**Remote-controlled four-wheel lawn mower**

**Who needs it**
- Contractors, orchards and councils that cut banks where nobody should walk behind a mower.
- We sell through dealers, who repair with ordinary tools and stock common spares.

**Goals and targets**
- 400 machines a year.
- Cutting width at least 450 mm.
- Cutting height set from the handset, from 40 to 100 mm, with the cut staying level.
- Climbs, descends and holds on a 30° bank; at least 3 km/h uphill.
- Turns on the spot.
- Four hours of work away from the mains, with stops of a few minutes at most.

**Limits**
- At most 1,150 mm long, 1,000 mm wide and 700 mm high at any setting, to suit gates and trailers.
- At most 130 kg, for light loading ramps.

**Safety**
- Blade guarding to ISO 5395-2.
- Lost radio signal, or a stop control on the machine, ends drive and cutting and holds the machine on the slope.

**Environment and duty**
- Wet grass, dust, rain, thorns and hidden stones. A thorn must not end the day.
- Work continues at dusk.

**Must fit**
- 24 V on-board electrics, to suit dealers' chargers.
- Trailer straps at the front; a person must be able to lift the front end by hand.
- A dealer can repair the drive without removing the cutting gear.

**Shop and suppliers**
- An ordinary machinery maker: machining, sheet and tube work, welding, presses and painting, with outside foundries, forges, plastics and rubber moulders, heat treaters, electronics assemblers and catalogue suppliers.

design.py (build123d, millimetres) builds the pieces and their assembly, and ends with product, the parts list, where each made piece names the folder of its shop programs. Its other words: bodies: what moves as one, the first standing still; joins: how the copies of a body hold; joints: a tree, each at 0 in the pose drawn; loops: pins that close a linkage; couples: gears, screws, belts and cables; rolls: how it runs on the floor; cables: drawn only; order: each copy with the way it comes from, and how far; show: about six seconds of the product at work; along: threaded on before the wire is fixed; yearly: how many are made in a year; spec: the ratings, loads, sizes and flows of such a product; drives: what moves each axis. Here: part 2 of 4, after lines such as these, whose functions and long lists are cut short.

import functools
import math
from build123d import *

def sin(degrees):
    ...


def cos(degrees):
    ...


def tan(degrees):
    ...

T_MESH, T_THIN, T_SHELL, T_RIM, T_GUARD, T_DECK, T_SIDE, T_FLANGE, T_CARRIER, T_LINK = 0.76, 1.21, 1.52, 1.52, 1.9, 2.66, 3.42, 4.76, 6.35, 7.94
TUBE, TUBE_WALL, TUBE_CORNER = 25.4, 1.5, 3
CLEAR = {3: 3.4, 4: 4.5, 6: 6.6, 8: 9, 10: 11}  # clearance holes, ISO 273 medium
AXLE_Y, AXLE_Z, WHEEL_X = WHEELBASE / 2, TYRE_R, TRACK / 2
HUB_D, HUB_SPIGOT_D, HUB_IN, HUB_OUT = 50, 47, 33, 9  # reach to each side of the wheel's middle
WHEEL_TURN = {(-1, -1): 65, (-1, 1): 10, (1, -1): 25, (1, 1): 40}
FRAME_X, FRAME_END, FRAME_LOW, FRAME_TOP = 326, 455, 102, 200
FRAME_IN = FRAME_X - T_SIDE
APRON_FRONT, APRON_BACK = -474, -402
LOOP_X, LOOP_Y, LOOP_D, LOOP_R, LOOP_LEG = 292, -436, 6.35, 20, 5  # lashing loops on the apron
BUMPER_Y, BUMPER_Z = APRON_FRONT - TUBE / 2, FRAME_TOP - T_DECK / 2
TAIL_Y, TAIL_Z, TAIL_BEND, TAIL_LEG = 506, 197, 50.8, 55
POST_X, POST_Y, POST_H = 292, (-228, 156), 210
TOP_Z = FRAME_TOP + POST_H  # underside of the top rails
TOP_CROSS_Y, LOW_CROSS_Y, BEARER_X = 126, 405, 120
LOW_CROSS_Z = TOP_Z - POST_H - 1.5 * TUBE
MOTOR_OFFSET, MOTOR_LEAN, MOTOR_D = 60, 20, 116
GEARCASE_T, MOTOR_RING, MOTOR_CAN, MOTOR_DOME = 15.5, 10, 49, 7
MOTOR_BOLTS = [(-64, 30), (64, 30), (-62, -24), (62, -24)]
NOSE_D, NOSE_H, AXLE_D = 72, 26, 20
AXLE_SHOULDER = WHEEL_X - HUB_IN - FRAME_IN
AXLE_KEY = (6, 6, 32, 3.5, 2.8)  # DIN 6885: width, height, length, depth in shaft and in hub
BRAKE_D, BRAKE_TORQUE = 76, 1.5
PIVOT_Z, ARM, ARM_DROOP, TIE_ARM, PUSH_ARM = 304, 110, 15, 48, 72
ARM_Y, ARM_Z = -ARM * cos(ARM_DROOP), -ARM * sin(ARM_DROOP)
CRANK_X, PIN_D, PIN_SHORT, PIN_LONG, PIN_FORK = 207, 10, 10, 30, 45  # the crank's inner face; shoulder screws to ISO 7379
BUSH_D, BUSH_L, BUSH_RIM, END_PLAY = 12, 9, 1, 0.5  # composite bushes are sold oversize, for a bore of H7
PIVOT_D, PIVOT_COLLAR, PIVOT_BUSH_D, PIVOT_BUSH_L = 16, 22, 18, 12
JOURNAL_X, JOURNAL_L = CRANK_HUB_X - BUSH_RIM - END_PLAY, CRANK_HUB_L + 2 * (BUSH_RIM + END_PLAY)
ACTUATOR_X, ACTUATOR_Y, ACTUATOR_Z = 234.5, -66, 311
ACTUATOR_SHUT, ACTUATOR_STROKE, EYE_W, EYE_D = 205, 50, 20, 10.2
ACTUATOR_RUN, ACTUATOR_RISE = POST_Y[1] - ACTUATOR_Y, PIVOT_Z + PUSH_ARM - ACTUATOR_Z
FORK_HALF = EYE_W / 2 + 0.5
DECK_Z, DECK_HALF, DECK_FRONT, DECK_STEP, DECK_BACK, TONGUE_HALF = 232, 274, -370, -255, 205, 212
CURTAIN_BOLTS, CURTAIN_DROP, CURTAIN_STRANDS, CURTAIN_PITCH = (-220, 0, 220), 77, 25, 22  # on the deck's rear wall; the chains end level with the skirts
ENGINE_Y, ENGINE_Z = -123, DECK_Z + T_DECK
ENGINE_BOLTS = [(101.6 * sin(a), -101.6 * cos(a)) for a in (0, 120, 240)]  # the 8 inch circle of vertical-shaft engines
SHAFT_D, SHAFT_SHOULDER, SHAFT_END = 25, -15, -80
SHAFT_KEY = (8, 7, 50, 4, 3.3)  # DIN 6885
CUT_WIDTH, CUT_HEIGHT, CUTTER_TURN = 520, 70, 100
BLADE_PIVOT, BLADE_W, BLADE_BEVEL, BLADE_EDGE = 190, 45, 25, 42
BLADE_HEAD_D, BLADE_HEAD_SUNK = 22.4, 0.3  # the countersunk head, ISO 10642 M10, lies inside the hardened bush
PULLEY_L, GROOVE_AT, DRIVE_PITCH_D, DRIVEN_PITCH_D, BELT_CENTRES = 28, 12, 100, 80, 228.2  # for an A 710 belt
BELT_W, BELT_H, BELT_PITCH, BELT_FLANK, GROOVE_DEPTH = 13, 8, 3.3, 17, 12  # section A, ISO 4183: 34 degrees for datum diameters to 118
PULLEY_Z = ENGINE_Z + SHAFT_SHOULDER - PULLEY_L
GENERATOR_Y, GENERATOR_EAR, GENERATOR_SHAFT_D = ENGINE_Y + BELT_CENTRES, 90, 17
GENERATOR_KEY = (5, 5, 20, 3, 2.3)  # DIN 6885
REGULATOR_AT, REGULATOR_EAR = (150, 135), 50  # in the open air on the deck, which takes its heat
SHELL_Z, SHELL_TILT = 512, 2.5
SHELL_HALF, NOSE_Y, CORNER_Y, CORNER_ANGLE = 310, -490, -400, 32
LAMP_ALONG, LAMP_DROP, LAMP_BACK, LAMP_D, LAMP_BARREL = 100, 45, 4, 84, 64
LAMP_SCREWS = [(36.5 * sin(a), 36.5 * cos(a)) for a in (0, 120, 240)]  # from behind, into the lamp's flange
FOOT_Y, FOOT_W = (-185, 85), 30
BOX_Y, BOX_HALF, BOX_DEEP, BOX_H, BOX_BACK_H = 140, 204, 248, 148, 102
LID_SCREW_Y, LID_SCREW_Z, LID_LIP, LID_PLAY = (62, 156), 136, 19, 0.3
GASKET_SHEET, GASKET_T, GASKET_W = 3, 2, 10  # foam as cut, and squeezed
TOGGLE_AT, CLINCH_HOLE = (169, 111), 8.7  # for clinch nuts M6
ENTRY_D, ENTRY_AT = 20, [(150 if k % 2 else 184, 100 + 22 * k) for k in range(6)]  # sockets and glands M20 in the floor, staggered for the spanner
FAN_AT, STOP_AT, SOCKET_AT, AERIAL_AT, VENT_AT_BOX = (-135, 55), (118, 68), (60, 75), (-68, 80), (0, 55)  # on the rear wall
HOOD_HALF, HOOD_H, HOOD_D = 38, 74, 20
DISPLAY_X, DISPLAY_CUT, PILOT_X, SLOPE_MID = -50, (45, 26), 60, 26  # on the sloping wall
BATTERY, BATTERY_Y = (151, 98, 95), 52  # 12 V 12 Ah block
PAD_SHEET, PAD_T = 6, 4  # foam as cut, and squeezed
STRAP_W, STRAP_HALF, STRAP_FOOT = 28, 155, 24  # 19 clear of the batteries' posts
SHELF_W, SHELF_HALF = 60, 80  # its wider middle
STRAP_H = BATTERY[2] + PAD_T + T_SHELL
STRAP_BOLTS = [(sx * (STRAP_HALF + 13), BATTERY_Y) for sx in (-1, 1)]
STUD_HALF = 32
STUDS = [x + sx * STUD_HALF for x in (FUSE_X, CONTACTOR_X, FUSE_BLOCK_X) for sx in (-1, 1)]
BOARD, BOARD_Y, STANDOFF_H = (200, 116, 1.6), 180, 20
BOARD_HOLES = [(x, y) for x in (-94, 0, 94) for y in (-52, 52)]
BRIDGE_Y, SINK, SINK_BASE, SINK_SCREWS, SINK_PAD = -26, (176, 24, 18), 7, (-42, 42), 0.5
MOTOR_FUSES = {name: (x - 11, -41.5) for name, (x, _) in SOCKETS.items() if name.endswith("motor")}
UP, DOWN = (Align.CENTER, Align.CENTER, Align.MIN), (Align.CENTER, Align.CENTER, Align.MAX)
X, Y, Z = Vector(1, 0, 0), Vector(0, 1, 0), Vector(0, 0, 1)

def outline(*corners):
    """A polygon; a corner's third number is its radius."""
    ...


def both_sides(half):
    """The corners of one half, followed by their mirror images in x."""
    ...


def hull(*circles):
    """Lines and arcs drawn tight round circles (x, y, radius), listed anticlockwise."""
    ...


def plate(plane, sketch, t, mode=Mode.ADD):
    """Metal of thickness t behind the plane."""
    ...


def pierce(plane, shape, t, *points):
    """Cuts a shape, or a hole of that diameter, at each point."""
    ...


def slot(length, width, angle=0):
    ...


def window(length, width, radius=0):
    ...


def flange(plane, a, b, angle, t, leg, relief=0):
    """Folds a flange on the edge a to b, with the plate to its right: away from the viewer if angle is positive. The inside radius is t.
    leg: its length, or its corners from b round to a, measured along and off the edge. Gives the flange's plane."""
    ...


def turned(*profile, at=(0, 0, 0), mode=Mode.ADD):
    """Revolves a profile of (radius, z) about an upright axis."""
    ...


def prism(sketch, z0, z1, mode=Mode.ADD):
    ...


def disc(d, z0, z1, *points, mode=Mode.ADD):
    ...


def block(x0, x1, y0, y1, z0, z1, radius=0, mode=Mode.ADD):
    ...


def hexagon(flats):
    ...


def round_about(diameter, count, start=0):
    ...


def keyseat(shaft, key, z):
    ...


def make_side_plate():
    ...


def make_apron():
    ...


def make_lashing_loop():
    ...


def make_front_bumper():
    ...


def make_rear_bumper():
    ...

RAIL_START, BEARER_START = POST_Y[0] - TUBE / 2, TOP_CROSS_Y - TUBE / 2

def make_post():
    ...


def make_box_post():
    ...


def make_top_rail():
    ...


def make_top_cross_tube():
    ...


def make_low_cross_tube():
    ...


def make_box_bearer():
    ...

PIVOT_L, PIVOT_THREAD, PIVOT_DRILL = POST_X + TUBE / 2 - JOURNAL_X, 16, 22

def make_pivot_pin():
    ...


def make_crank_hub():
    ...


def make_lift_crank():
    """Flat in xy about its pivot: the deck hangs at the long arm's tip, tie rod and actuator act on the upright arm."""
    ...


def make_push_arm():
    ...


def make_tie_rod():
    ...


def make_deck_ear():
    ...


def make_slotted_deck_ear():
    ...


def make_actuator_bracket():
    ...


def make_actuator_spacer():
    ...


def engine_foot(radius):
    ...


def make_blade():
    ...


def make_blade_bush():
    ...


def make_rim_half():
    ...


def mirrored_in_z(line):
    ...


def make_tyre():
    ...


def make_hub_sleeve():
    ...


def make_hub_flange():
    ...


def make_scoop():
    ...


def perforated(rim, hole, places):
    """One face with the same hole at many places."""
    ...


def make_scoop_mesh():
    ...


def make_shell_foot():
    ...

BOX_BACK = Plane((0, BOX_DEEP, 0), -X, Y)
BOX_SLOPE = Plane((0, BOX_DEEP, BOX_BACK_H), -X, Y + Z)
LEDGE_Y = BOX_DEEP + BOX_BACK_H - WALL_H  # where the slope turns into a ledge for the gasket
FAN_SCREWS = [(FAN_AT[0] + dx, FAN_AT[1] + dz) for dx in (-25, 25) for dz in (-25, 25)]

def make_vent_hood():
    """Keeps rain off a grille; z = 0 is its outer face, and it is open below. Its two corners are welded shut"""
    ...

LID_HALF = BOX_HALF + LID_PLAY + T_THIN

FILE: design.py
def make_box_lid():
    """Laps over all four walls; z = 0 is its top, and its corners are welded shut."""
    t, gap = T_THIN, 2 * T_THIN + 0.5
    front, back, wide = -t - LID_PLAY, BOX_DEEP + BOX_BACK_H - BOX_H + (t + LID_PLAY) / sin(45), LID_HALF - gap
    run = back - front - 2 * gap
    side = [(run, LID_LIP, 1), (-12, LID_LIP, 1), (-12, 12 + gap)]  # from its front end to its rear end, which follows the slope
    with BuildPart() as part:
        plate(Plane.XY, outline(*both_sides([(wide, front), (wide, front + gap + 1), (LID_HALF, front + gap), (LID_HALF, back - gap), (wide, back - gap - 1), (wide, back)])), t)
        flange(Plane.XY, (wide, front), (-wide, front), 90, t, LID_LIP)
        flange(Plane.XY, (-wide, back), (wide, back), 45, t, LID_LIP)
        flange(Plane.XY, (LID_HALF, back - gap), (LID_HALF, front + gap), 90, t, side)
        flange(Plane.XY, (-LID_HALF, front + gap), (-LID_HALF, back - gap), 90, t, [(run - along, *rest) for along, *rest in reversed(side)])
        pierce(Plane.YZ.offset(LID_HALF), CLEAR[6], 2 * LID_HALF, *[(y, LID_SCREW_Z - BOX_H) for y in LID_SCREW_Y])
    return part.part


def make_lid_gasket():
    with BuildPart() as part:
        block(-BOX_HALF, BOX_HALF, 0, LEDGE_Y - 4, 0, GASKET_SHEET, 1)
        block(GASKET_W - BOX_HALF, BOX_HALF - GASKET_W, GASKET_W, LEDGE_Y - 4 - GASKET_W, 0, GASKET_SHEET, 3, Mode.SUBTRACT)
    return part.part


def make_battery_strap():
    """A hat section over both batteries that also carries main fuse, contactor, fuse block and receiver; z = 0 is its top."""
    t, half = T_SHELL, STRAP_W / 2
    with BuildPart() as part:
        end = [(SHELF_HALF, SHELF_W / 2, 5), (SHELF_HALF + SHELF_W / 2 - half, half, 5), (STRAP_HALF, half)]
        plate(Plane.XY, outline(*both_sides(mirrored_in_z(end))), t)
        for side in (-1, 1):
            leg = flange(Plane.XY, (side * STRAP_HALF, side * half), (side * STRAP_HALF, -side * half), 90, t, STRAP_H - t)
            flange(leg, (0, STRAP_H - t), (STRAP_W, STRAP_H - t), -90, t, [(STRAP_W, STRAP_FOOT, 4), (0, STRAP_FOOT, 4)])
        pierce(Plane.XY.offset(t - STRAP_H), CLEAR[6], t, *[(x, 0) for x, _ in STRAP_BOLTS])
        pierce(Plane.XY, 4, t, *[(x, 0) for x in STUDS])  # clinch studs M4
    return part.part


def make_battery_pad():
    with BuildPart() as part:
        prism(window(2 * BATTERY[0] - 4, STRAP_W - 2, 3), 0, PAD_SHEET)
    return part.part


def make_battery_stop():
    with BuildPart() as part:
        plate(Plane.XY, outline(*both_sides([(90, 0), (90, 16)])), T_THIN)
        flange(Plane.XY, (90, 0), (-90, 0), -90, T_THIN, [(180, 20, 3), (0, 20, 3)])
    return part.part


def make_controller():
    with BuildPart() as part:
        prism(window(*BOARD[:2], 3), 0, BOARD[2])
        disc(3.2, 0, BOARD[2], *BOARD_HOLES, *[(x, BRIDGE_Y) for x in SINK_SCREWS], mode=Mode.SUBTRACT)
        disc(2.4, 0, BOARD[2], *MOTOR_FUSES.values(), mode=Mode.SUBTRACT)  # for the pegs of the fuses' holders
    return part.part


def sink_section():
    """Across the extruded heat sink, its base at the top and its fins down."""
    _, wide, high = SINK
    return both_sides([(wide / 2, 0), (wide / 2, -high), (wide / 2 - 2, -high), (wide / 2 - 2, -4), (wide / 2 - 4.5, -4), (wide / 2 - 4.5, -high), (wide / 2 - 6.5, -high), (wide / 2 - 6.5, -SINK_BASE)])


def make_heat_sink():
    with BuildPart() as part:
        plate(Plane.YZ.offset(SINK[0] / 2), outline(*sink_section()), SINK[0])
        disc(3, -SINK[2], 0, *[(x, 0) for x in SINK_SCREWS], mode=Mode.SUBTRACT)  # M3
    return part.part


# ---------------------------------------------------------------- bought: engine, z = 0 on its mounting face, the cylinder toward -y

COWL_LOW, COWL_WAIST, COWL_SHOULDER, COWL_FLAT, HUMP_TOP, GRILLE_TOP = 220, 252, 269, 279, 315, 325
COWL_PLAN = [(0, -232), (47, -228), (88, -205), (113, -165), (131, -108), (139, -45), (141, 20), (142, 80), (140, 125), (112, 154), (55, 161), (0, 162)]
GRILLE_R, TANK_SEAM, FILLER = 93, 70, (86, 116)
# Stations of the black nose: y, half width at its foot and at its top, height of its foot and of its top.
NOSE_ROWS = [(-30, 99, 86, 311, 323), (-70, 90, 72, 304, 319), (-110, 80, 61, 291, 309), (-150, 69, 51, 277, 296), (-195, 56, 43, 266, 281), (-222, 49, 40, 256, 273), (-234, 46, 40, 250, 258)]
STARTER_AT, BOWL_AT, BOWL_TOP = (-116, 30), (100, -200), 62


def smooth_plan(half, z, inset=0):
    """A closed spline through one half of a plan and its mirror image."""
    points = [Vector(x, y, 0) for x, y in both_sides(half)]
    inward = [(after - before).normalized().cross(-Z) for before, after in zip([points[-1], *points], [*points[1:], points[0]])]
    return Face(Wire([Edge.make_spline([p + way * inset + Z * z for p, way in zip(points, inward)], periodic=True, parameters=list(range(len(points) + 1)))]))


def egg(z, side, front, back):
    return smooth_plan([(round(side * sin(a), 3), -cos(a) * (front if a < 90 else back)) for a in range(0, 181, 30)], z)


@functools.cache
def red_body():
    with BuildPart() as part:
        loft([smooth_plan(COWL_PLAN, z, inset) for z, inset in ((COWL_LOW, 0), (COWL_WAIST, 0), (COWL_SHOULDER, 11), (COWL_FLAT, 34))], ruled=True)
    return part.part


def tank_region():
    with BuildPart() as part:
        block(-160, 160, TANK_SEAM, 180, 100, 320)
        disc(232, 100, 320, mode=Mode.SUBTRACT)
    return part.part


def nose_row(y, foot, top, low, high):
    corners = [(0, high), (top, high - 3, 9), (foot, low, 5), (foot, COWL_LOW)]
    return Plane.XZ.offset(-y) * outline(*both_sides(corners))


@functools.cache
def black_nose():
    with BuildPart() as part:
        loft([nose_row(*row) for row in NOSE_ROWS])
    return part.part


def make_engine_cowl():
    with BuildPart() as part:
        add(red_body())
        loft([egg(COWL_WAIST + 6, 128, 168, 115), egg(286, 124, 153, 114), egg(304, 115, 128, 111), egg(HUMP_TOP, 103, 104, 103)])
        add(tank_region(), mode=Mode.SUBTRACT)
        prism(outline(*both_sides([(foot + 0.7, y + 0.1) for y, foot, *_ in [(-240, 46), *NOSE_ROWS[::-1]]])), COWL_LOW - 5, GRILLE_TOP, Mode.SUBTRACT)
        disc(2 * GRILLE_R + 10, COWL_LOW - 5, GRILLE_TOP, mode=Mode.SUBTRACT)  # the fan's room
    return part.part


def make_fuel_tank():
    with BuildPart() as part:
        add(red_body())
        block(-128, 128, TANK_SEAM, 150, 175, COWL_LOW + 2, 30)
        disc(44, COWL_WAIST, 304, FILLER)
        add(Pos(0, 0.8) * tank_region(), mode=Mode.INTERSECT)
    return part.part


def nose_height(y):
    (y0, *_, z0), (y1, *_, z1) = next((a, b) for a, b in zip(NOSE_ROWS, NOSE_ROWS[1:]) if b[0] <= y)
    return z0 + (z1 - z0) * (y - y0) / (y1 - y0)


def make_starter_cover():
    ridge = [(-92, 30), (-150, 24), (-195, 20), (-217, 16)]
    with BuildPart() as part:
        add(black_nose())
        turned((0, HUMP_TOP), (104, HUMP_TOP), (102, GRILLE_TOP - 3, 5), (GRILLE_R + 3, GRILLE_TOP, 2), (0, GRILLE_TOP))
        loft([Plane.XZ.offset(-y) * outline(*both_sides([(half - 6, nose_height(y) + 4, 4), (half, nose_height(y) - 6)])) for y, half in ridge])
        for k in range(6):  # louvres beside the ridge
            y = -125 - 12 * k
            for side in (-1, 1):
                prism(Pos(side * (41 - 1.9 * k), y) * slot(21 - k, 7, side * 20), nose_height(y) - 12, GRILLE_TOP, Mode.SUBTRACT)
        disc(13, 300, GRILLE_TOP, (-45, -107), (45, -107), mode=Mode.SUBTRACT)  # screw wells
        disc(2 * GRILLE_R, COWL_LOW - 5, GRILLE_TOP + 5, mode=Mode.SUBTRACT)
    return part.part


def make_starter_grille():
    cells = [Location(p.position, (0, 0, 0)) for p in HexLocations(4.8, 23, 21).local_locations if 42 < p.position.length < GRILLE_R - 6]
    with BuildSketch() as rim:
        Circle(GRILLE_R)
    with BuildPart() as part:
        extrude(Plane.XY.offset(GRILLE_TOP - 3) * perforated(rim.sketch, hexagon(7), cells), amount=3, dir=Z, clean=False)
    return part.part


def make_starter_reel():
    with BuildPart() as part:
        turned((0, 292), (GRILLE_R - 14, 292), (GRILLE_R - 14, 304), (37, 306), (37, GRILLE_TOP - 3), (0, GRILLE_TOP - 3))
        turned((0, GRILLE_TOP), (36, GRILLE_TOP), (35, GRILLE_TOP + 1.2), (0, GRILLE_TOP + 1.5))
    return part.part


def make_fuel_cap():
    with BuildPart() as part:
        turned((0, 304), (24, 304), (24, 309), (35, 309), (35, 331, 4), (0, 333), at=(*FILLER, 0))
        disc(3, 309, 334, *[(FILLER[0] + x, FILLER[1] + y) for x, y in round_about(71, 14)], mode=Mode.SUBTRACT)
    return part.part


def make_pull_handle():
    grip = Plane((-69, 128, 309), (cos(24), sin(24), 0), (sin(24), -cos(24), 0))  # its normal points along the rope
    with BuildPart() as part:
        extrude(grip * outline(*both_sides([(0, -3), (30, -4, 6), (36, -14, 4), (50, -12, 5), (46, 10, 10), (0, 12)])), amount=10, both=True)
        fillet(part.faces().sort_by(Axis((0, 0, 0), grip.z_dir))[0].edges() + part.faces().sort_by(Axis((0, 0, 0), grip.z_dir))[-1].edges(), 3)
        extrude(grip * Pos(0, 4) * window(20, 13, 5), amount=45)
        turned((0, 290), (112, 290), (112, HUMP_TOP), (104, HUMP_TOP), (102, GRILLE_TOP - 3), (0, GRILLE_TOP - 3), mode=Mode.SUBTRACT)  # it seats on the starter cover
    return part.part


def make_engine_block():
    with BuildPart() as part:
        prism(engine_foot(13), 0, 16)
        turned((0, SHAFT_SHOULDER + 2), (28, SHAFT_SHOULDER + 2), (30, -8), (30, 0), (66, 0), (72, 16), (92, 34), (92, 72), (97, 72), (97, 82), (88, 82), (88, 190, 12), (104, 200), (104, COWL_LOW), (0, COWL_LOW))
        block(-42, 42, -200, -60, 88, 172, 10)  # cylinder
        for k in range(10):
            block(-56, 56, -102 - 10 * k, -99 - 10 * k, 72, 205)  # its fins
        block(-46, 46, -232, -200, 92, 168, 10)  # head and rocker cover
        extrude(Plane((-22, -232, 112), X, -Y) * hexagon(18), amount=30)  # spark plug and its cap, reached from the front
        block(42, 108, -190, -150, 118, 160, 8)  # inlet pipe
        block(BOWL_AT[0] - 18, BOWL_AT[0] + 18, BOWL_AT[1] - 18, -165, BOWL_TOP, 122, 8)  # carburettor
        block(-64, -42, -190, -160, 110, 140, 6)  # exhaust port
        filler = Plane((78, 26, 96), z_dir=(3, 1, 3))  # oil filler and its cap, reached through the left side
        extrude(filler * hexagon(20), amount=50)
        extrude(filler.offset(50) * hexagon(28), amount=14)
        turned((0, 88), (27, 88), (31, 94), (31, 204), (0, 204), at=(*STARTER_AT, 0))  # starter motor with its solenoid
        disc(30, 110, 170, (STARTER_AT[0], STARTER_AT[1] + 40))
        disc(152, 40, 185, mode=Mode.SUBTRACT)  # crankcase
        disc(30.1, SHAFT_SHOULDER, COWL_LOW, mode=Mode.SUBTRACT)
        disc(8, 0, 16, *ENGINE_BOLTS, mode=Mode.SUBTRACT)  # M8
    return part.part


def make_flywheel_brake():
    with BuildPart() as part:  # its shoe, held off the flywheel's rim, and its solenoid under the cowl's edge
        block(70, 93, -14, 14, COWL_LOW, 250)
        disc(166, COWL_LOW, 250, mode=Mode.SUBTRACT)
        block(106, 128, -64, -36, 172, COWL_LOW)
    return part.part


def make_float_bowl():
    with BuildPart() as part:  # with its drain screw
        turned((0, 36), (17, 36, 5), (17, BOWL_TOP), (0, BOWL_TOP), at=(*BOWL_AT, 0))
        prism(Pos(*BOWL_AT) * hexagon(10), 27, 36)
    return part.part


def make_crankshaft():
    r = SHAFT_D / 2 - 0.02
    with BuildPart() as part:
        turned((0, SHAFT_END), (r - 1, SHAFT_END), (r, SHAFT_END + 1), (r, SHAFT_SHOULDER), (15, SHAFT_SHOULDER), (15, 30), (15, 40.2), (24, 40.2), (24, 100), (0, 100))
        turned((0, 160), (24, 160), (24, 184.8), (15, 184.8), (15, 224), (82, 224), (82, 256), (34, 256), (34, 290), (0, 290))  # upper journal, flywheel and starter cup
        for z in (98, 144):
            prism(hull((27, 0, 24), (-12, 0, 50)), z, z + 18)  # webs with their counterweights
        disc(30, 116, 144, (27, 0))
        with Locations((0, 0, 256)), PolarLocations(62, 14):
            Box(38, 2.5, 24, align=UP)  # cooling fan
        keyseat(SHAFT_D, SHAFT_KEY, KEY_MIDDLE)
        disc(10, SHAFT_END, SHAFT_END + 32, mode=Mode.SUBTRACT)  # M10
    return part.part


KEY_MIDDLE = SHAFT_SHOULDER - 6 - SHAFT_KEY[2] / 2


def make_air_filter():
    with BuildPart() as part:
        block(108, 181, -232, -82, 128, COWL_LOW - 2, 18)
        fillet(part.edges().group_by(Axis.Z)[-1], 7)
        for y in (-192, -122):  # the lid's two catches
            block(143, 176, y - 16, y + 16, COWL_LOW - 12, COWL_LOW + 3, 2)
            for dy in (-16, 13):
                block(141, 178, y + dy, y + dy + 3, COWL_LOW - 12, COWL_LOW + 7)
        block(166, 174, -214, -100, COWL_LOW - 12, COWL_LOW + 1, 3)
    return part.part


def make_muffler():
    with BuildPart() as part:
        block(-168, -64, -252, -128, 38, 160, 16)
        fillet(part.edges().group_by(Axis.Z)[0], 8)
        block(-166, -66, -250, -130, 46, 158, 14, Mode.SUBTRACT)  # the guard is a shell round the silencer
        block(-156, -64, -238, -142, 56, 148, 14)
        pierce(Plane.XZ.offset(253), slot(24, 6), 4, *[(x, 56 + 11 * k) for x in (-119, -91) for k in range(8)])
    return part.part


# ---------------------------------------------------------------- bought: gearmotor; can, bell and armature about their own axis

CAN_TOP = -GEARCASE_T - MOTOR_RING
CAN_END = CAN_TOP - MOTOR_CAN
BELL_END = CAN_END - MOTOR_RING
LEAD_UP = 62  # where the lead leaves the bell, above the horizontal
AXLE_END = WHEEL_X + HUB_OUT - 1 - FRAME_IN


def make_gearmotor_case():
    r = MOTOR_D / 2
    with BuildPart() as part:
        prism(hull((0, 0, 58), (0, MOTOR_OFFSET, r - 3)), -GEARCASE_T, 0)
        for x, y in MOTOR_BOLTS:
            prism(hull((x, y, 10), (0.7 * x, 0.7 * y, 14)), -GEARCASE_T, 0)
        for angle in (-150, -120, -90, -60, -30):  # ribs on the gear cover
            prism(Rot(0, 0, angle) * Pos(32, 0) * slot(44, 4), -GEARCASE_T - 3, -GEARCASE_T)
        turned((0, 0), (NOSE_D / 2, 0), (NOSE_D / 2, NOSE_H, 4), (27, NOSE_H), (27, AXLE_SHOULDER - 2, 2), (0, AXLE_SHOULDER - 2))
        disc(108, -13, -2, mode=Mode.SUBTRACT)  # room of the spur wheel
        disc(16, -GEARCASE_T, -2, (0, MOTOR_OFFSET), mode=Mode.SUBTRACT)
        disc(NOSE_D - 10, -2, 7, mode=Mode.SUBTRACT)  # room of the planetary stage
        disc(42, 7, 38, mode=Mode.SUBTRACT)
        disc(25.2, 38, AXLE_SHOULDER, mode=Mode.SUBTRACT)  # the seal's lip
        disc(8, -GEARCASE_T, 0, *MOTOR_BOLTS, mode=Mode.SUBTRACT)  # M8
    return part.part


def make_gearmotor_shield():
    with BuildPart() as part:
        turned((8, -GEARCASE_T), (MOTOR_D / 2, -GEARCASE_T), (MOTOR_D / 2, CAN_TOP), (15, CAN_TOP), (15, CAN_TOP + 9), (8, CAN_TOP + 9))
    return part.part


def make_gearmotor_can():
    r = MOTOR_D / 2 - 1.5
    with BuildPart() as part:  # steel tube with its magnets
        turned((r, CAN_END), (r, CAN_TOP), (r - 3, CAN_TOP), (r - 3, CAN_TOP - 4), (r - 12, CAN_TOP - 4), (r - 12, CAN_END + 15), (r - 3, CAN_END + 15), (r - 3, CAN_END))
    return part.part


def make_gearmotor_bell():
    r = MOTOR_D / 2
    with BuildPart() as part:
        turned((0, BELL_END - MOTOR_DOME), (20, BELL_END - MOTOR_DOME, 6), (r - 8, BELL_END - 1), (r, BELL_END, 2), (r, CAN_END), (r - 5, CAN_END), (r - 5, CAN_END - 5),
               (BRAKE_D / 2, CAN_END - 5), (BRAKE_D / 2, CAN_END - 11), (18, CAN_END - 11), (18, CAN_END - 5), (15, CAN_END - 5), (15, CAN_END - 14), (0, CAN_END - 14))
        with Locations((0, 0, BELL_END - MOTOR_DOME + 1)), PolarLocations(34, 8, 22.5):
            Box(30, 3, MOTOR_DOME - 2, align=UP)  # ribs
        for y in (-48, 48):
            prism(Pos(0, y) * hexagon(8), BELL_END - 4.5, BELL_END)  # heads of the two tie bolts
        extrude(Plane((r - 3, 0, CAN_END - 5), Y, X) * slot(14, 9.6), amount=7)  # grommet of the lead
    return part.part


def make_gearmotor_armature():
    with BuildPart() as part:  # shaft, commutator, wound stack and pinion
        turned((0, CAN_END - 13.5), (4.98, CAN_END - 13.5), (4.98, CAN_END + 5.5), (16, CAN_END + 5.5), (16, CAN_END + 14), (36, CAN_END + 14), (43.5, CAN_END + 18), (43.5, CAN_TOP - 7), (36, CAN_TOP - 2),
               (7, CAN_TOP - 2), (7, CAN_TOP - 0.2), (4.98, CAN_TOP - 0.2), (4.98, -13), (6, -13), (6, -3), (0, -3))
    return part.part


def make_brake_magnet():
    r = BRAKE_D / 2
    with BuildPart() as part:  # coil, springs, pressure plate and friction flange
        turned((18, CAN_END - 11), (r, CAN_END - 11), (r, CAN_END + 5), (18, CAN_END + 5), (18, CAN_END + 3.5), (r - 2.5, CAN_END + 3.5), (r - 2.5, CAN_END + 1.3), (18, CAN_END + 1.3))
    return part.part


def make_brake_disc():
    with BuildPart() as part:  # splined to the armature's shaft
        turned((4.98, CAN_END - 4), (9, CAN_END - 4), (9, CAN_END + 1.4), (BRAKE_D / 2 - 3, CAN_END + 1.4), (BRAKE_D / 2 - 3, CAN_END + 3.4), (4.98, CAN_END + 3.4))
    return part.part


def ring(bore, d, *spans):
    with BuildPart() as part:
        for z0, z1 in spans:
            turned((bore / 2, z0, 0.3), (d / 2, z0, 0.3), (d / 2, z1, 0.3), (bore / 2, z1, 0.3))
    return part.part


def make_armature_bearings():
    return ring(10, 30, (CAN_END - 14, CAN_END - 5), (CAN_TOP, CAN_TOP + 9))  # two 6200


def make_axle_bearings():
    return ring(AXLE_D, 42, (7, 22), (23, 38))  # two taper roller bearings 32004 X, back to back: 27 kN each, where a skid turn on two wheels asks 5


AXLE_KEY_MIDDLE = AXLE_SHOULDER + 5 + AXLE_KEY[2] / 2


def make_gearmotor_axle():
    r = AXLE_D / 2 - 0.02
    with BuildPart() as part:  # with the spur wheel and the planet carrier
        turned((0, -12), (53, -12), (53, -3), (29, -3), (29, 6), (13, 6), (13, 6.8), (r, 6.8), (r, 38.2), (12.5, 38.2), (12.5, AXLE_SHOULDER), (r, AXLE_SHOULDER), (r, AXLE_END - 0.5), (r - 0.5, AXLE_END),
               (6, AXLE_END), (6, AXLE_END + 19), (5, AXLE_END + 20), (0, AXLE_END + 20))
        keyseat(AXLE_D, AXLE_KEY, AXLE_KEY_MIDDLE)
    return part.part


# ---------------------------------------------------------------- bought: generator, belt, actuator, lamp, curtain

GENERATOR_SHOULDER = PULLEY_Z + PULLEY_L - DECK_Z
GENERATOR_END = GENERATOR_SHOULDER - PULLEY_L + 1


def make_generator():
    with BuildPart() as part:
        prism(hull((-GENERATOR_EAR, 0, 14), (0, -66, 2), (GENERATOR_EAR, 0, 14), (0, 66, 2)), 0, 8)
        turned((0, -8), (20, -8), (20, 0), (65, 0), (65, 24), (62, 24), (62, 50), (65, 50), (65, 72, 8), (0, 72))
        turned((0, 12), (50, 12), (50, 60), (0, 60), mode=Mode.SUBTRACT)
        disc(20.1, -8, 66, mode=Mode.SUBTRACT)
        with Locations((0, 0, 68)), PolarLocations(40, 16):
            Box(24, 4, 5, align=UP, mode=Mode.SUBTRACT)  # cooling slots
        disc(CLEAR[8], 0, 8, (-GENERATOR_EAR, 0), (GENERATOR_EAR, 0), mode=Mode.SUBTRACT)
    return part.part


def make_generator_rotor():
    r, end = GENERATOR_SHAFT_D / 2 - 0.02, GENERATOR_END
    with BuildPart() as part:
        turned((0, end), (r - 0.5, end), (r, end + 0.5), (r, GENERATOR_SHOULDER), (10, GENERATOR_SHOULDER), (10, 12.2), (16, 12.2), (16, 16), (49, 16), (49, 56), (16, 56), (16, 59.8), (10, 59.8), (10, 65), (0, 65))
        keyseat(GENERATOR_SHAFT_D, GENERATOR_KEY, GENERATOR_SHOULDER - PULLEY_L / 2)
        disc(8, end, end + 22, mode=Mode.SUBTRACT)  # M8
    return part.part


def make_belt():
    low = BELT_W / 2 - BELT_H * tan(BELT_FLANK)
    loop = lambda out, z: Plane.XY.offset(z) * hull((0, 0, DRIVE_PITCH_D / 2 + out), (0, BELT_CENTRES, DRIVEN_PITCH_D / 2 + out))
    with BuildPart() as part:
        extrude(loop(BELT_PITCH, -BELT_W / 2), amount=BELT_W, dir=Z)
        loft([loop(BELT_PITCH + 0.2, -BELT_W / 2 - 0.2 * tan(BELT_FLANK)), loop(BELT_PITCH - BELT_H, -low), loop(BELT_PITCH - BELT_H, low), loop(BELT_PITCH + 0.2, BELT_W / 2 + 0.2 * tan(BELT_FLANK))], ruled=True, mode=Mode.SUBTRACT)
    return part.part


# Actuator: the rear pin lies along y at the origin, the rod points to +z, the motor lies at -x.
ACTUATOR_GEAR, ACTUATOR_MOTOR_AT, ACTUATOR_TUBE_END = (14, 44), -38, ACTUATOR_SHUT - 18


def make_actuator_housing():
    low, high = ACTUATOR_GEAR
    with BuildPart() as part:
        block(ACTUATOR_MOTOR_AT - 21, 21, -20, 20, low, high, 8)
        extrude(Plane.XZ * outline((-10, -10, 9.9), (10, -10, 9.9), (10, low), (-10, low)), amount=EYE_W / 2, both=True)
        block(-15, 15, -15, 15, high, ACTUATOR_TUBE_END, 6)
        disc(10, low - 10, low, (ACTUATOR_MOTOR_AT, 0))  # cable gland
        disc(20.3, high - 2, ACTUATOR_TUBE_END, mode=Mode.SUBTRACT)
        pierce(Plane.XZ.offset(EYE_W), EYE_D, 2 * EYE_W, (0, 0))
    return part.part


def make_actuator_motor():
    with BuildPart() as part:
        turned((0, ACTUATOR_GEAR[1]), (18, ACTUATOR_GEAR[1]), (18, 102, 3), (0, 102), at=(ACTUATOR_MOTOR_AT, 0, 0))
    return part.part


def make_actuator_rod():
    with BuildPart() as part:  # z = 0 at its pin
        turned((0, ACTUATOR_GEAR[1] - ACTUATOR_SHUT), (10, ACTUATOR_GEAR[1] - ACTUATOR_SHUT), (10, 9), (8, 11), (0, 11))
        pierce(Plane.XZ.offset(EYE_W), EYE_D, 2 * EYE_W, (0, 0))
    return part.part


LAMP_L = 56


def make_lamp_body():
    r, barrel = LAMP_D / 2, LAMP_BARREL / 2
    with BuildPart() as part:
        turned((0, -LAMP_L), (22, -LAMP_L, 4), (barrel - 2, -28), (barrel, -26), (barrel, 0), (r - 2, 0), (r, 9), (31, 9), (31, 12), (29, 12), (24, 3), (0, 3))
        disc(3, 0, 8.2, *LAMP_SCREWS, mode=Mode.SUBTRACT)  # M3
        disc(12, -LAMP_L - 8, -LAMP_L)  # its socket, M12
    return part.part


LAMP_OUTLET = (24, 0, -LAMP_L - 14)


def make_lamp_plug():
    with BuildPart() as part:  # angled
        turned((0, -LAMP_L - 20), (7.5, -LAMP_L - 20, 2), (7.5, -LAMP_L - 0.5), (6, -LAMP_L - 0.5), (6, -LAMP_L - 8), (0, -LAMP_L - 8))
        extrude(Plane(LAMP_OUTLET, Y, -X) * window(10, 10, 4), amount=LAMP_OUTLET[0])
    return part.part


def make_lamp_halo():
    with BuildPart() as part:
        turned((31, 9), (LAMP_D / 2, 9), (LAMP_D / 2, 14, 2), (31, 14, 2))
    return part.part


def make_lamp_lens():
    with BuildPart() as part:
        with BuildSketch(Plane.XZ):
            with BuildLine():
                Polyline((0, 15), (0, 3), (23, 3), (23, 5))
                TangentArc((0, 15), (23, 5), tangent=(1, 0))
            make_face()
        revolve(axis=Axis.Z)
    return part.part


def make_chain_strand():
    with BuildPart() as part:
        for k in range(4):
            face = Plane((0, -13.5 - 19.3 * k, 2), X if k % 2 == 0 else Z, Z if k % 2 == 0 else X)
            extrude(face * (slot(27, 15, 90) - slot(19, 7, 90)), amount=2, both=True)
    return part.part


def make_regulator():
    with BuildPart() as part:
        prism(slot(2 * REGULATOR_EAR + 16, 16, 90), 0, 5)
        block(-38, 38, -42, 42, 0, 32, 4)
        with Locations((0, 0, 20)), GridLocations(8, 0, 8, 1):
            Box(5, 90, 12, align=UP, mode=Mode.SUBTRACT)  # between its fins
        disc(CLEAR[6], 0, 5, (0, -REGULATOR_EAR), (0, REGULATOR_EAR), mode=Mode.SUBTRACT)
    return part.part


LANE_X, LANE_Z = POST_X - 22, TOP_Z - 15  # where the loom runs along each side, inside the posts


def make_cable_tie():
    """Round a top rail, whose middle is the origin, and the loom beside it"""
    corner = TUBE / 2 - TUBE_CORNER
    loop = lambda grow: hull((corner, -corner, TUBE_CORNER + grow), (corner, corner, TUBE_CORNER + grow), (-corner, corner, TUBE_CORNER + grow),
                             (LANE_X - POST_X, LANE_Z + 9 - TOP_Z - TUBE / 2, 2.5 + grow), (LANE_X - POST_X, LANE_Z - TOP_Z - TUBE / 2, 4.5 + grow))
    with BuildPart() as part:
        prism(loop(1.2) - loop(0), -2.4, 2.4)
        block(-4, 4, TUBE / 2, TUBE / 2 + 5, -4, 4, 1)
    return part.part


CONDUIT_RIBS, CONDUIT_PITCH, CONDUIT_BEND, CONDUIT_TAIL, CLIP_DROP = 25, 3.5, 24, 34, 8
CONDUIT_FOOT, CONDUIT_KNEE = Vector(290, -2, 276), Vector(290, 24, TOP_Z - CLIP_DROP)
CONDUIT_WAY = CONDUIT_KNEE - CONDUIT_FOOT


def make_conduit():
    """Corrugated, on the lift's lead; z = 0 is its taped lower end, and its upper end turns toward +x into a clip."""
    ribs = [(r, 20 + CONDUIT_PITCH * k + z) for k in range(CONDUIT_RIBS) for r, z in ((4.5, 0.7), (4.5, 1.5), (6, 2.2), (6, CONDUIT_PITCH))]
    line, knee, turn = [(4.5, 0), (6, 4), (6, 20), *ribs], CONDUIT_WAY.length, CONDUIT_WAY.get_angle(Y)
    with BuildPart() as part:
        turned(*line, *[(r - 0.5, z) for r, z in reversed(line)])
        with BuildLine() as path:
            FilletPolyline((0, 0, line[-1][1]), (0, 0, knee), (CONDUIT_TAIL * sin(turn), 0, knee + CONDUIT_TAIL * cos(turn)), radius=CONDUIT_BEND)
        with BuildSketch(Plane.XY.offset(line[-1][1])):
            Circle(6)
            Circle(5.5, mode=Mode.SUBTRACT)
        sweep(path=path.wire())
    return part.part


def make_conduit_clip():
    with BuildPart() as part:  # under the top rail
        disc(14.4, -4, 4)
        block(-8, 8, CLIP_DROP - 2, CLIP_DROP, -8, 8)
        disc(12, -8, 8, mode=Mode.SUBTRACT)
        block(-5, 5, -8, 0, -4, 4, mode=Mode.SUBTRACT)
    return part.part



BATTERY_POSTS = [(BATTERY[0] / 2 - 14, side * 39) for side in (-1, 1)]


def make_battery():
    long, wide, high = BATTERY
    with BuildPart() as part:
        block(-long / 2, long / 2, -wide / 2, wide / 2, 0, high, 3)
        disc(12, high, high + 5, *BATTERY_POSTS)
        disc(8.5, high + 5, high + 9, *BATTERY_POSTS)  # terminal screws M5
    return part.part


BOOT_RISE, BOOT_AXIS = 40, 8


def make_terminal_boot():
    """Over a battery's post and its ring lug; the lead leaves toward +x, rising."""
    sleeve = Plane((0, 0, BOOT_AXIS), Y, (cos(BOOT_RISE), 0, sin(BOOT_RISE)))
    with BuildPart() as part:
        turned((0, 0), (9, 0), (9, 15, 3), (0, 15))
        with Locations(sleeve):
            Cylinder(5.5, 24, align=UP)
            Cylinder(3.6, 24, align=UP, mode=Mode.SUBTRACT)
        disc(11.6, 0, 12, mode=Mode.SUBTRACT)  # stretched over the post
    return part.part


def footed(length, width, height, posts):
    """A case with two ears for the strap's studs, and terminal posts on top."""
    with BuildPart() as part:
        prism(slot(2 * STUD_HALF + 12, 12), 0, 3)
        block(-length / 2, length / 2, -width / 2, width / 2, 0, height, 3)
        disc(CLEAR[4], 0, 3, (-STUD_HALF, 0), (STUD_HALF, 0), mode=Mode.SUBTRACT)
        disc(6, height, height + 6, *posts)
    return part.part


FUSE_H, CONTACTOR_H, FUSE_BLOCK_H = 16, 28, 16
FUSE_POSTS, CONTACTOR_POSTS = [(-15, 0), (15, 0)], [(-12, 8), (12, 8), (-12, -12), (12, -12)]
FUSE_BLOCK_POSTS = [(-18, -7), (18, -14), (18, 0), (0, 20)]  # feed, two fused ways, negative bus


def make_fuse_holder():
    return footed(48, 24, FUSE_H, FUSE_POSTS)


def make_contactor():
    return footed(46, 44, CONTACTOR_H, CONTACTOR_POSTS)

def make_fuse_block():
    with BuildPart() as part:
        add(footed(50, 58, FUSE_BLOCK_H, FUSE_BLOCK_POSTS))
        for y in (-14, 0):
            block(-9.5, 9.5, y - 2.5, y + 2.5, FUSE_BLOCK_H, FUSE_BLOCK_H + 9, 1)  # the two blade fuses
    return part.part


def make_receiver():
    with BuildPart() as part:
        block(-22, 22, -13, 13, 0, 14, 2)
        block(10, 20, -11, 11, 7, 14, mode=Mode.SUBTRACT)  # its row of pins
    return part.part


def panel_fitting(thread, front, behind):
    """What goes through a hole in the box's sheet: the outside's profile, and the body's length behind the face."""
    with BuildPart() as part:
        turned((0, -behind), (thread / 2, -behind), (thread / 2, 0), *front)
    return part.part


def panel_nut(thread, flats, height):
    with BuildPart() as part:
        prism(hexagon(flats), -T_THIN - height, -T_THIN)
        disc(thread, -T_THIN - height, 0, mode=Mode.SUBTRACT)
    return part.part


GLAND_H, GLAND_THREAD = 27, 8


def make_gland():
    with BuildPart() as part:  # its bore passes the ring lugs one at a time
        add(panel_fitting(ENTRY_D, [(12.5, 0), (12.5, 1), (10.6, 1), (10.6, 18), (12, 18), (12, GLAND_H, 4), (0, GLAND_H)], GLAND_THREAD))
        prism(hexagon(25), 1, 6.5)
        prism(hexagon(25), 7.5, 18)
        disc(13, -GLAND_THREAD, GLAND_H, mode=Mode.SUBTRACT)
    return part.part


SOCKET_BACK, SOCKET_H, COUPLING_D, PLUG_END = 14, 15, 18, 50


def make_floor_socket():
    with BuildPart() as part:
        add(panel_fitting(ENTRY_D, [(13, 0), (13, 3), (COUPLING_D / 2, 3), (COUPLING_D / 2, SOCKET_H), (7, SOCKET_H), (7, 5), (0, 5)], SOCKET_BACK))
        block(5.5, 7.5, -1, 1, 5, SOCKET_H)  # its key
    return part.part


def make_floor_plug():
    with BuildPart() as part:
        turned((0, 5), (6.4, 5), (6.9, 5.5), (6.9, SOCKET_H), (COUPLING_D / 2, SOCKET_H), (COUPLING_D / 2, 6), (12.5, 6), (12.5, 20, 1), (10, 20), (10, 38), (8.5, 38), (8, PLUG_END, 2), (0, PLUG_END))
        block(5.3, 7.5, -1.2, 1.2, 5, SOCKET_H, mode=Mode.SUBTRACT)
    return part.part


def make_filter_mat():
    with BuildPart() as part:  # a little oversize in the fan's hood, where it catches on the nuts; it is pulled out to be washed
        block(0.5 - HOOD_HALF, HOOD_HALF - 0.5, -HOOD_H / 2, HOOD_H / 2 - 4, 0, HOOD_D - 0.5, 2)
    return part.part


STOP_L = 38


def make_stop_button():
    with BuildPart() as part:
        add(panel_fitting(22, [(14.75, 0), (14.75, 11, 1.2), (9.15, 11), (9.15, 5), (0, 5)], 13))
        disc(19, -STOP_L, -13)  # its contacts
    return part.part


def make_stop_head():
    with BuildPart() as part:
        turned((0, 10.2), (9, 10.2), (9, 20), (20, 20, 1.5), (20, 39, 9), (0, 39))
    return part.part


def make_toggle_switch():
    with BuildPart() as part:  # z = 0 on the panel's outer face
        block(-14.5, 14.5, -9.5, 9.5, -21, -T_THIN, 1)
        disc(12, -T_THIN, 11)
        for x in (-9.5, 0):
            block(x - 0.4, x + 0.4, -3.15, 3.15, -29, -21)
    return part.part


def make_toggle_nut():
    with BuildPart() as part:
        prism(hexagon(14), 0, 2.5)
        disc(12, 0, 2.5, mode=Mode.SUBTRACT)
    return part.part


def make_toggle_lever():
    with BuildPart() as part:
        turned((0, 11), (2.5, 11), (3.6, 38, 3), (0, 38))
    return part.part


def make_charge_socket():
    with BuildPart() as part:
        add(panel_fitting(16, [(9.5, 0), (9.5, 2.5), (8, 2.5), (8, 10), (6.6, 10), (6.6, 1), (0, 1)], 12))
        disc(2, 1, 9, *round_about(7.6, 3))
    return part.part


def make_pilot_lamp():
    return panel_fitting(12, [(7, 0), (7, 1.3), (6.3, 2), (4, 2), (4, 3.5, 1.4), (0, 3.5)], 24)


def make_aerial():
    return panel_fitting(6.35, [(5, 0), (5, 12), (4.5, 14), (3.5, 48, 2), (0, 48)], 10)


def make_display():
    wide, high = DISPLAY_CUT
    with BuildPart() as part:
        block(-wide / 2 - 1.5, wide / 2 + 1.5, -high / 2 - 1.5, high / 2 + 1.5, 0, 2, 1)
        block(-wide / 2 + 0.2, wide / 2 - 0.2, -high / 2 + 0.2, high / 2 - 0.2, -18, 0)
        extrude(Plane.XZ * outline(*both_sides([(wide / 2 + 0.6, -T_THIN), (wide / 2 - 0.3, -8)])), amount=4, both=True)  # its two catches
        block(-18, 18, -8, 8, 1.5, 2, mode=Mode.SUBTRACT)
    return part.part


FAN_T = 25


def make_fan_frame():
    corners = [(x - FAN_AT[0], z - FAN_AT[1]) for x, z in FAN_SCREWS]
    with BuildPart() as part:
        block(-30, 30, -30, 30, 0, 4, 4)
        block(-30, 30, -30, 30, FAN_T - 4, FAN_T, 4)
        disc(59.6, 0, FAN_T)
        disc(9, 0, FAN_T, *corners)  # closed corners, which bear the screws
        disc(57, 0, FAN_T, mode=Mode.SUBTRACT)
        disc(31, 0, 3)
        with PolarLocations(22, 3):
            Box(14.5, 3.8, 3, align=UP)
        disc(4.3, 0, FAN_T, *corners, mode=Mode.SUBTRACT)
    return part.part


def make_fan_rotor():
    with BuildPart() as part:
        turned((0, 3), (15.5, 3), (15.5, FAN_T - 0.5, 1.2), (0, FAN_T - 0.5))
        with Locations((0, 0, 14)), PolarLocations(19.5, 7):
            Box(13, 20, 1, rotation=(50, 0, 0))
    return part.part


def make_lever_connector():
    with BuildPart() as part:
        block(-10, 10, -20, 20, 0, 13, 2)
        for x in (-5, 5):
            for y in (-11, 11):
                block(x - 2.5, x + 2.5, y - 7, y + 7, 13, 15.5, 1)
    return part.part


def make_thermal_pad():
    with BuildPart() as part:
        prism(window(*SINK[:2]), 0, SINK_PAD)
        disc(CLEAR[3], 0, SINK_PAD, *[(x, 0) for x in SINK_SCREWS], mode=Mode.SUBTRACT)
    return part.part


# ---------------------------------------------------------------- bought: standard parts

HEX_HEAD = {4: (7, 2.8), 6: (10, 4), 8: (13, 5.3), 10: (16, 6.4), 12: (18, 7.5)}  # across flats, and a bolt head's height
LOCK_NUT = {4: (3.2, 5), 6: (5.2, 7), 8: (6.8, 9.2), 10: (8.4, 11.4), 12: (10.8, 14.4)}  # height of the hexagon, and in all


def chamfered_hexagon(flats, height):
    corner = flats / 2 / cos(30) + 0.01
    with BuildPart() as part:
        turned((0, 0), (flats / 2 - 0.05, 0), (corner, 0.06 * flats), (corner, height - 0.06 * flats), (flats / 2 - 0.05, height), (0, height))
        prism(hexagon(flats), 0, height, Mode.INTERSECT)
    return part.part


def shank(d, length):
    turned((0, -length), (0.42 * d, -length), (d / 2, 0.08 * d - length), (d / 2, 0), (0, 0))


@functools.cache
def make_bolt(d, length):
    with BuildPart() as part:
        add(chamfered_hexagon(*HEX_HEAD[d]))
        shank(d, length)
    return part.part


@functools.cache
def make_nut(d):
    flats, (hexagon_h, height) = HEX_HEAD[d][0], LOCK_NUT[d]
    with BuildPart() as part:
        add(chamfered_hexagon(flats, hexagon_h))
        turned((0, hexagon_h), (0.47 * flats, hexagon_h), (0.4 * flats, height), (0, height))
        disc(d, 0, height, mode=Mode.SUBTRACT)
    return part.part


def make_thin_nut():
    with BuildPart() as part:
        add(chamfered_hexagon(HEX_HEAD[8][0], 4))
        disc(8, 0, 4, mode=Mode.SUBTRACT)
    return part.part


def make_washer(bore, d, t):
    with BuildPart() as part:
        turned((bore / 2, 0), (d / 2, 0), (d / 2, t), (bore / 2, t))
    return part.part


def make_round_head_screw(d, length, head_d, head_h):
    with BuildPart() as part:
        turned((0, 0), (head_d / 2, 0), (head_d / 2, head_h, 0.8 * head_h), (0, head_h))
        shank(d, length)
        prism(hexagon(2 * d / 3), 0.4 * head_h, head_h, Mode.SUBTRACT)
    return part.part


def make_blade_bolt():
    with BuildPart() as part:  # M10 x 30, countersunk
        shank(10, 30)
        turned((0, 0), (BLADE_HEAD_D / 2, 0), (0, -BLADE_HEAD_D / 2))
        prism(hexagon(6), -4, 0, Mode.SUBTRACT)
    return part.part


def make_cap_screw():
    with BuildPart() as part:  # M6 x 10
        turned((0, 0), (5, 0), (5, 5.4), (4.4, 6), (0, 6))
        shank(6, 10)
        prism(hexagon(5), 2.7, 6, Mode.SUBTRACT)
    return part.part


def make_shoulder_screw(length):
    with BuildPart() as part:
        turned((0, -13), (3.25, -13), (4, -12.25), (4, -2.8), (3.125, -2.8), (3.125, 0), (4.7, 0), (4.98, 0.3), (4.98, length), (8, length), (8, length + 6.4), (7.4, length + 7), (0, length + 7))
        prism(hexagon(5), length + 2.8, length + 7, Mode.SUBTRACT)
    return part.part


def make_flanged_bush(bore, d, length):
    with BuildPart() as part:
        turned((bore / 2, BUSH_RIM - length), (d / 2 - 0.2, BUSH_RIM - length), (d / 2, BUSH_RIM - length + 0.6), (d / 2, 0), (d / 2 + 3, 0), (d / 2 + 3, BUSH_RIM), (bore / 2, BUSH_RIM, 0.9))
    return part.part


def make_key(key):
    with BuildPart() as part:
        prism(slot(key[2], key[0]), 0, key[1])
    return part.part


def make_clinch_nut(d, hole, body, height):
    with BuildPart() as part:
        turned((d / 2, -0.9), (hole / 2, -0.9), (hole / 2, 0), (body / 2, 0), (body / 2, height), (d / 2, height))
    return part.part


def make_stud():
    with BuildPart() as part:
        turned((0, 0), (2, 0), (2, 11.5), (1.55, 12), (0, 12))
    return part.part


def make_standoff():
    with BuildPart() as part:
        add(chamfered_hexagon(5.5, STANDOFF_H))
        disc(3, 0, STANDOFF_H, mode=Mode.SUBTRACT)
    return part.part


# ---------------------------------------------------------------- places

SIDES = (-1, 1)  # right, left
CORNERS = [(side, end) for side in SIDES for end in (-1, 1)]
CORNER_NAMES = ["right front", "right rear", "left front", "left rear"]
PIVOTS = [(side, y) for side in SIDES for y in POST_Y]
FLIP = Rot(180, 0, 0)


def at(origin, z_dir, x_dir=None):
    return Plane(origin, x_dir or (Y if abs(Vector(z_dir).X) > 0.5 else X), z_dir).location


def upright(side, x, t, y, z):
    """For a flat piece that stands along the machine, from x to x + t on that side."""
    return at((side * (x + t / 2) - t / 2, y, z), X)


def handed(side):
    return Rot(0, 0, 90 - 90 * side)


def on_side(side, point):
    return Vector(side * point.X, point.Y, point.Z)


def motor_face(side, end):
    lean = Vector(0, end * sin(MOTOR_LEAN), cos(MOTOR_LEAN))
    return at((side * FRAME_IN, end * AXLE_Y, AXLE_Z), X * side, lean.cross(X * side))


def motor_axis(side, end):
    return at((motor_face(side, end) * Pos(0, MOTOR_OFFSET)).position, X * side, (0, -end * cos(LEAD_UP), sin(LEAD_UP)))


def wheel_middle(side, end):
    return at((side * WHEEL_X, end * AXLE_Y, AXLE_Z), X * side, (0, cos(WHEEL_TURN[side, end]), sin(WHEEL_TURN[side, end])))


def key_place(shaft, key, z):
    return at((shaft / 2 - key[3], 0, z), X, Z)


def lamp_centre(side):
    along, normal = Vector(-side * cos(CORNER_ANGLE), -sin(CORNER_ANGLE), 0), Vector(side * sin(CORNER_ANGLE), -cos(CORNER_ANGLE), 0)
    return SHELL * at(Vector(side * SHELL_HALF, CORNER_Y, -LAMP_DROP) + along * LAMP_ALONG - normal * LAMP_BACK, normal, Z.cross(normal))


MOTOR_FACES, MOTOR_AXES, WHEELS = ([place(*corner) for corner in CORNERS] for place in (motor_face, motor_axis, wheel_middle))
AXLES = [wheel * Pos(0, 0, FRAME_IN - WHEEL_X) for wheel in WHEELS]
FEET = [Pos(side * POST_X, y, TOP_Z + TUBE) * handed(side) for side in SIDES for y in FOOT_Y]
CURTAIN = at((0, DECK_BACK, DECK_Z - CURTAIN_DROP), Y, -X)
CURTAIN_HOLES = [CURTAIN * Pos(x, 0) for x in CURTAIN_BOLTS]
TIES = [at((side * POST_X, y, TOP_Z + TUBE / 2), Y * -side, X * side) for side in SIDES for y in (-130, 20)]
LINK_PINS = [*[(side, y + ARM_Y, PIVOT_Z + ARM_Z) for side, y in PIVOTS], *[(side, y, PIVOT_Z + TIE_ARM) for side, y in PIVOTS]]
ACTUATOR_WAY = Vector(0, ACTUATOR_RUN, ACTUATOR_RISE).normalized()
ACTUATORS = [at((side * ACTUATOR_X, ACTUATOR_Y, ACTUATOR_Z), ACTUATOR_WAY, ACTUATOR_WAY.cross(X)) for side in SIDES]
BASE_PIN_X = ACTUATOR_X - FORK_HALF - T_SIDE - 2 + PIN_LONG  # the end of its shoulder
ENGINE = Pos(0, ENGINE_Y, ENGINE_Z)
CRANKSHAFT = ENGINE * Rot(0, 0, CUTTER_TURN)
CUTTER = Pos(0, ENGINE_Y, 0) * Rot(0, 0, CUTTER_TURN)
BLADES = [CUTTER * handed(side) * Pos(BLADE_PIVOT, 0) for side in SIDES]
GENERATOR = Pos(0, GENERATOR_Y, DECK_Z)
REGULATOR = Pos(*REGULATOR_AT, DECK_Z)
SHELL = Pos(0, 0, SHELL_Z) * Rot(SHELL_TILT, 0, 0)
LAMPS = [lamp_centre(side) for side in SIDES]
LAMP_PLUGS = [place * handed(side) for place, side in zip(LAMPS, SIDES)]
CONDUITS = [at(on_side(side, CONDUIT_FOOT), way, way.cross(Y).cross(way)) for side in SIDES for way in [on_side(side, CONDUIT_WAY)]]
CONNECTORS = [Pos(side * 291, -50, FRAME_TOP) for side in SIDES]
BOX = Pos(0, BOX_Y, TOP_Z)
FLOOR = BOX * Pos(0, 0, T_THIN)
STRAP = FLOOR * Pos(0, BATTERY_Y, STRAP_H)
PCB = FLOOR * Pos(0, BOARD_Y, STANDOFF_H)
BATTERIES = [FLOOR * Pos(side * (BATTERY[0] / 2 + 1), BATTERY_Y) * handed(side) for side in SIDES]
TERMINALS = [BATTERIES[n] * Pos(*BATTERY_POSTS[k], BATTERY[2]) for n, k in ((0, 0), (1, 1), (0, 1), (1, 0))]  # plus, minus, and the two ends of the link
BOOTS = [Pos(place.position) * Rot(0, 0, heading) for place, heading in zip(TERMINALS, (-80, 180, 0, 180))]
ENTRIES = {(side, k): BOX * Pos(side * x, y) * FLIP for side in SIDES for k, (x, y) in enumerate(ENTRY_AT)}
GLANDS = [ENTRIES[key] for key in ((-1, 0), (1, 0), (1, 5))]  # starter, earth, regulator
MOTOR_SOCKETS = [ENTRIES[side, k] for side in SIDES for k in (1, 2)]
SIGNAL_SOCKETS = [ENTRIES[key] for key in ((-1, 3), (-1, 4), (-1, 5), (1, 3), (1, 4))]  # lifts, lamps, engine
LID_HOLES = [BOX * at((side * LID_HALF, y, LID_SCREW_Z), X * side) for side in SIDES for y in LID_SCREW_Y]
TOGGLE = BOX * at((BOX_HALF, *TOGGLE_AT), X)
FAN, OUTLET, STOP, SOCKET, AERIAL = (BOX * BOX_BACK.location * Pos(-x, z) for x, z in (FAN_AT, VENT_AT_BOX, STOP_AT, SOCKET_AT, AERIAL_AT))
DISPLAY, PILOT = (BOX * BOX_SLOPE.location * Pos(-x, SLOPE_MID) for x in (DISPLAY_X, PILOT_X))
FAN_HOLES = [BOX * BOX_BACK.location * Pos(-x, z) for x, z in FAN_SCREWS]

if __name__ == "__main__":
    side_plate, post, box_post, top_rail, bearer, foot = make_side_plate(), make_post(), make_box_post(), make_top_rail(), make_box_bearer(), make_shell_foot()
    pivot_pin, crank_hub, push_arm, slotted_ear, strand, cable_tie = make_pivot_pin(), make_crank_hub(), make_push_arm(), make_slotted_deck_ear(), make_chain_strand(), make_cable_tie()
    case, can, bell, armature, axle = make_gearmotor_case(), make_gearmotor_can(), make_gearmotor_bell(), make_gearmotor_armature(), make_gearmotor_axle()
    shield, armature_bearings, axle_bearings, axle_key = make_gearmotor_shield(), make_armature_bearings(), make_axle_bearings(), make_key(AXLE_KEY)
    brake_magnet, brake_disc, loop, conduit, blade_bolt = make_brake_magnet(), make_brake_disc(), make_lashing_loop(), make_conduit(), make_blade_bolt()
    floor_socket, floor_plug, lamp_plug, boot, conduit_clip = make_floor_socket(), make_floor_plug(), make_lamp_plug(), make_terminal_boot(), make_conduit_clip()
    tyre, rim, sleeve, hub_flange = make_tyre(), make_rim_half(), make_hub_sleeve(), make_hub_flange()
    crank, tie_rod, ear, bracket, spacer = make_lift_crank(), make_tie_rod(), make_deck_ear(), make_actuator_bracket(), make_actuator_spacer()
    bush, pivot_bush, thin_nut = make_flanged_bush(PIN_D, BUSH_D, BUSH_L), make_flanged_bush(PIVOT_D, PIVOT_BUSH_D, PIVOT_BUSH_L), make_thin_nut()
    short_pin, long_pin, fork_pin = make_shoulder_screw(PIN_SHORT), make_shoulder_screw(PIN_LONG), make_shoulder_screw(PIN_FORK)
    clinch_nut, fan_nut, heavy_washer, hood = make_clinch_nut(6, CLINCH_HOLE, 11, 4), make_clinch_nut(4, 5.4, 7.9, 2), make_washer(8.4, 23, 4), make_vent_hood()
    actuator, actuator_motor, actuator_rod, connector = make_actuator_housing(), make_actuator_motor(), make_actuator_rod(), make_lever_connector()
    blade, blade_bush, scoop, scoop_mesh = make_blade(), make_blade_bush(), make_scoop(), make_scoop_mesh()
    lamp, halo, lens = make_lamp_body(), make_lamp_halo(), make_lamp_lens()
    battery, gland, entry_nut, standoff, stud = make_battery(), make_gland(), panel_nut(ENTRY_D, 26, 6), make_standoff(), make_stud()
    washer_6, washer_8, washer_10, washer_12 = make_washer(6.4, 12, 1.6), make_washer(8.4, 16, 1.6), make_washer(10.5, 20, 2), make_washer(13, 37, 3)
    tube_screw, fan_screw = make_cap_screw(), make_round_head_screw(4, 30, 8, 3.1)
    board_screw, sink_screw = make_round_head_screw(3, 8, 5.6, 2.4), make_round_head_screw(3, 10, 5.6, 2.4)

    assembly = Compound(children=[
        *[handed(side) * Pos(FRAME_X, 0, 0) * side_plate for side in SIDES],  # Side plate
        Pos(0, APRON_BACK, FRAME_TOP) * make_apron(),  # Apron-1
        Pos(0, BUMPER_Y, BUMPER_Z) * make_front_bumper(),  # Front bumper-1
        *[Pos(side * LOOP_X, LOOP_Y, FRAME_TOP) * loop for side in SIDES],  # Lashing loop
        Pos(0, TAIL_Y, TAIL_Z) * make_rear_bumper(),  # Rear bumper-1
        *[Pos(side * POST_X, y, FRAME_TOP) * Rot(0, 0, -90 * side) * post for side, y in PIVOTS],  # Post
        *[Pos(side * BEARER_X, LOW_CROSS_Y, LOW_CROSS_Z + TUBE / 2) * box_post for side in SIDES],  # Box post
        *[at((side * POST_X, RAIL_START, TOP_Z + TUBE / 2), Y) * top_rail for side in SIDES],  # Top rail
        at((TUBE / 2 - POST_X, TOP_CROSS_Y, TOP_Z + TUBE / 2), X) * make_top_cross_tube(),  # Top cross tube-1
        at((-FRAME_IN, LOW_CROSS_Y, LOW_CROSS_Z), X, Z) * make_low_cross_tube(),  # Low cross tube-1
        *[at((side * BEARER_X, BEARER_START, TOP_Z - TUBE / 2), Y) * bearer for side in SIDES],  # Box bearer
        *[at((side * (JOURNAL_X + PIVOT_L), y, PIVOT_Z), X * -side) * pivot_pin for side, y in PIVOTS],  # Pivot pin
        *[place * cable_tie for place in TIES],  # Cable tie

        *[place * case for place in MOTOR_FACES],  # Gearmotor case
        *[place * shield for place in MOTOR_AXES],  # Gearmotor shield
        *[place * can for place in MOTOR_AXES],  # Gearmotor can
        *[place * bell for place in MOTOR_AXES],  # Gearmotor bell
        *[place * armature for place in MOTOR_AXES],  # Gearmotor armature
        *[place * armature_bearings for place in MOTOR_AXES],  # Armature bearings
        *[place * brake_magnet for place in MOTOR_AXES],  # Brake magnet
        *[place * brake_disc for place in MOTOR_AXES],  # Brake disc
        *[place * axle_bearings for place in MOTOR_FACES],  # Axle bearings
        *[place * axle for place in AXLES],  # Gearmotor axle
        *[place * Pos(*bolt, T_SIDE) * make_bolt(8, 16) for place in MOTOR_FACES for bolt in MOTOR_BOLTS],  # Motor bolt
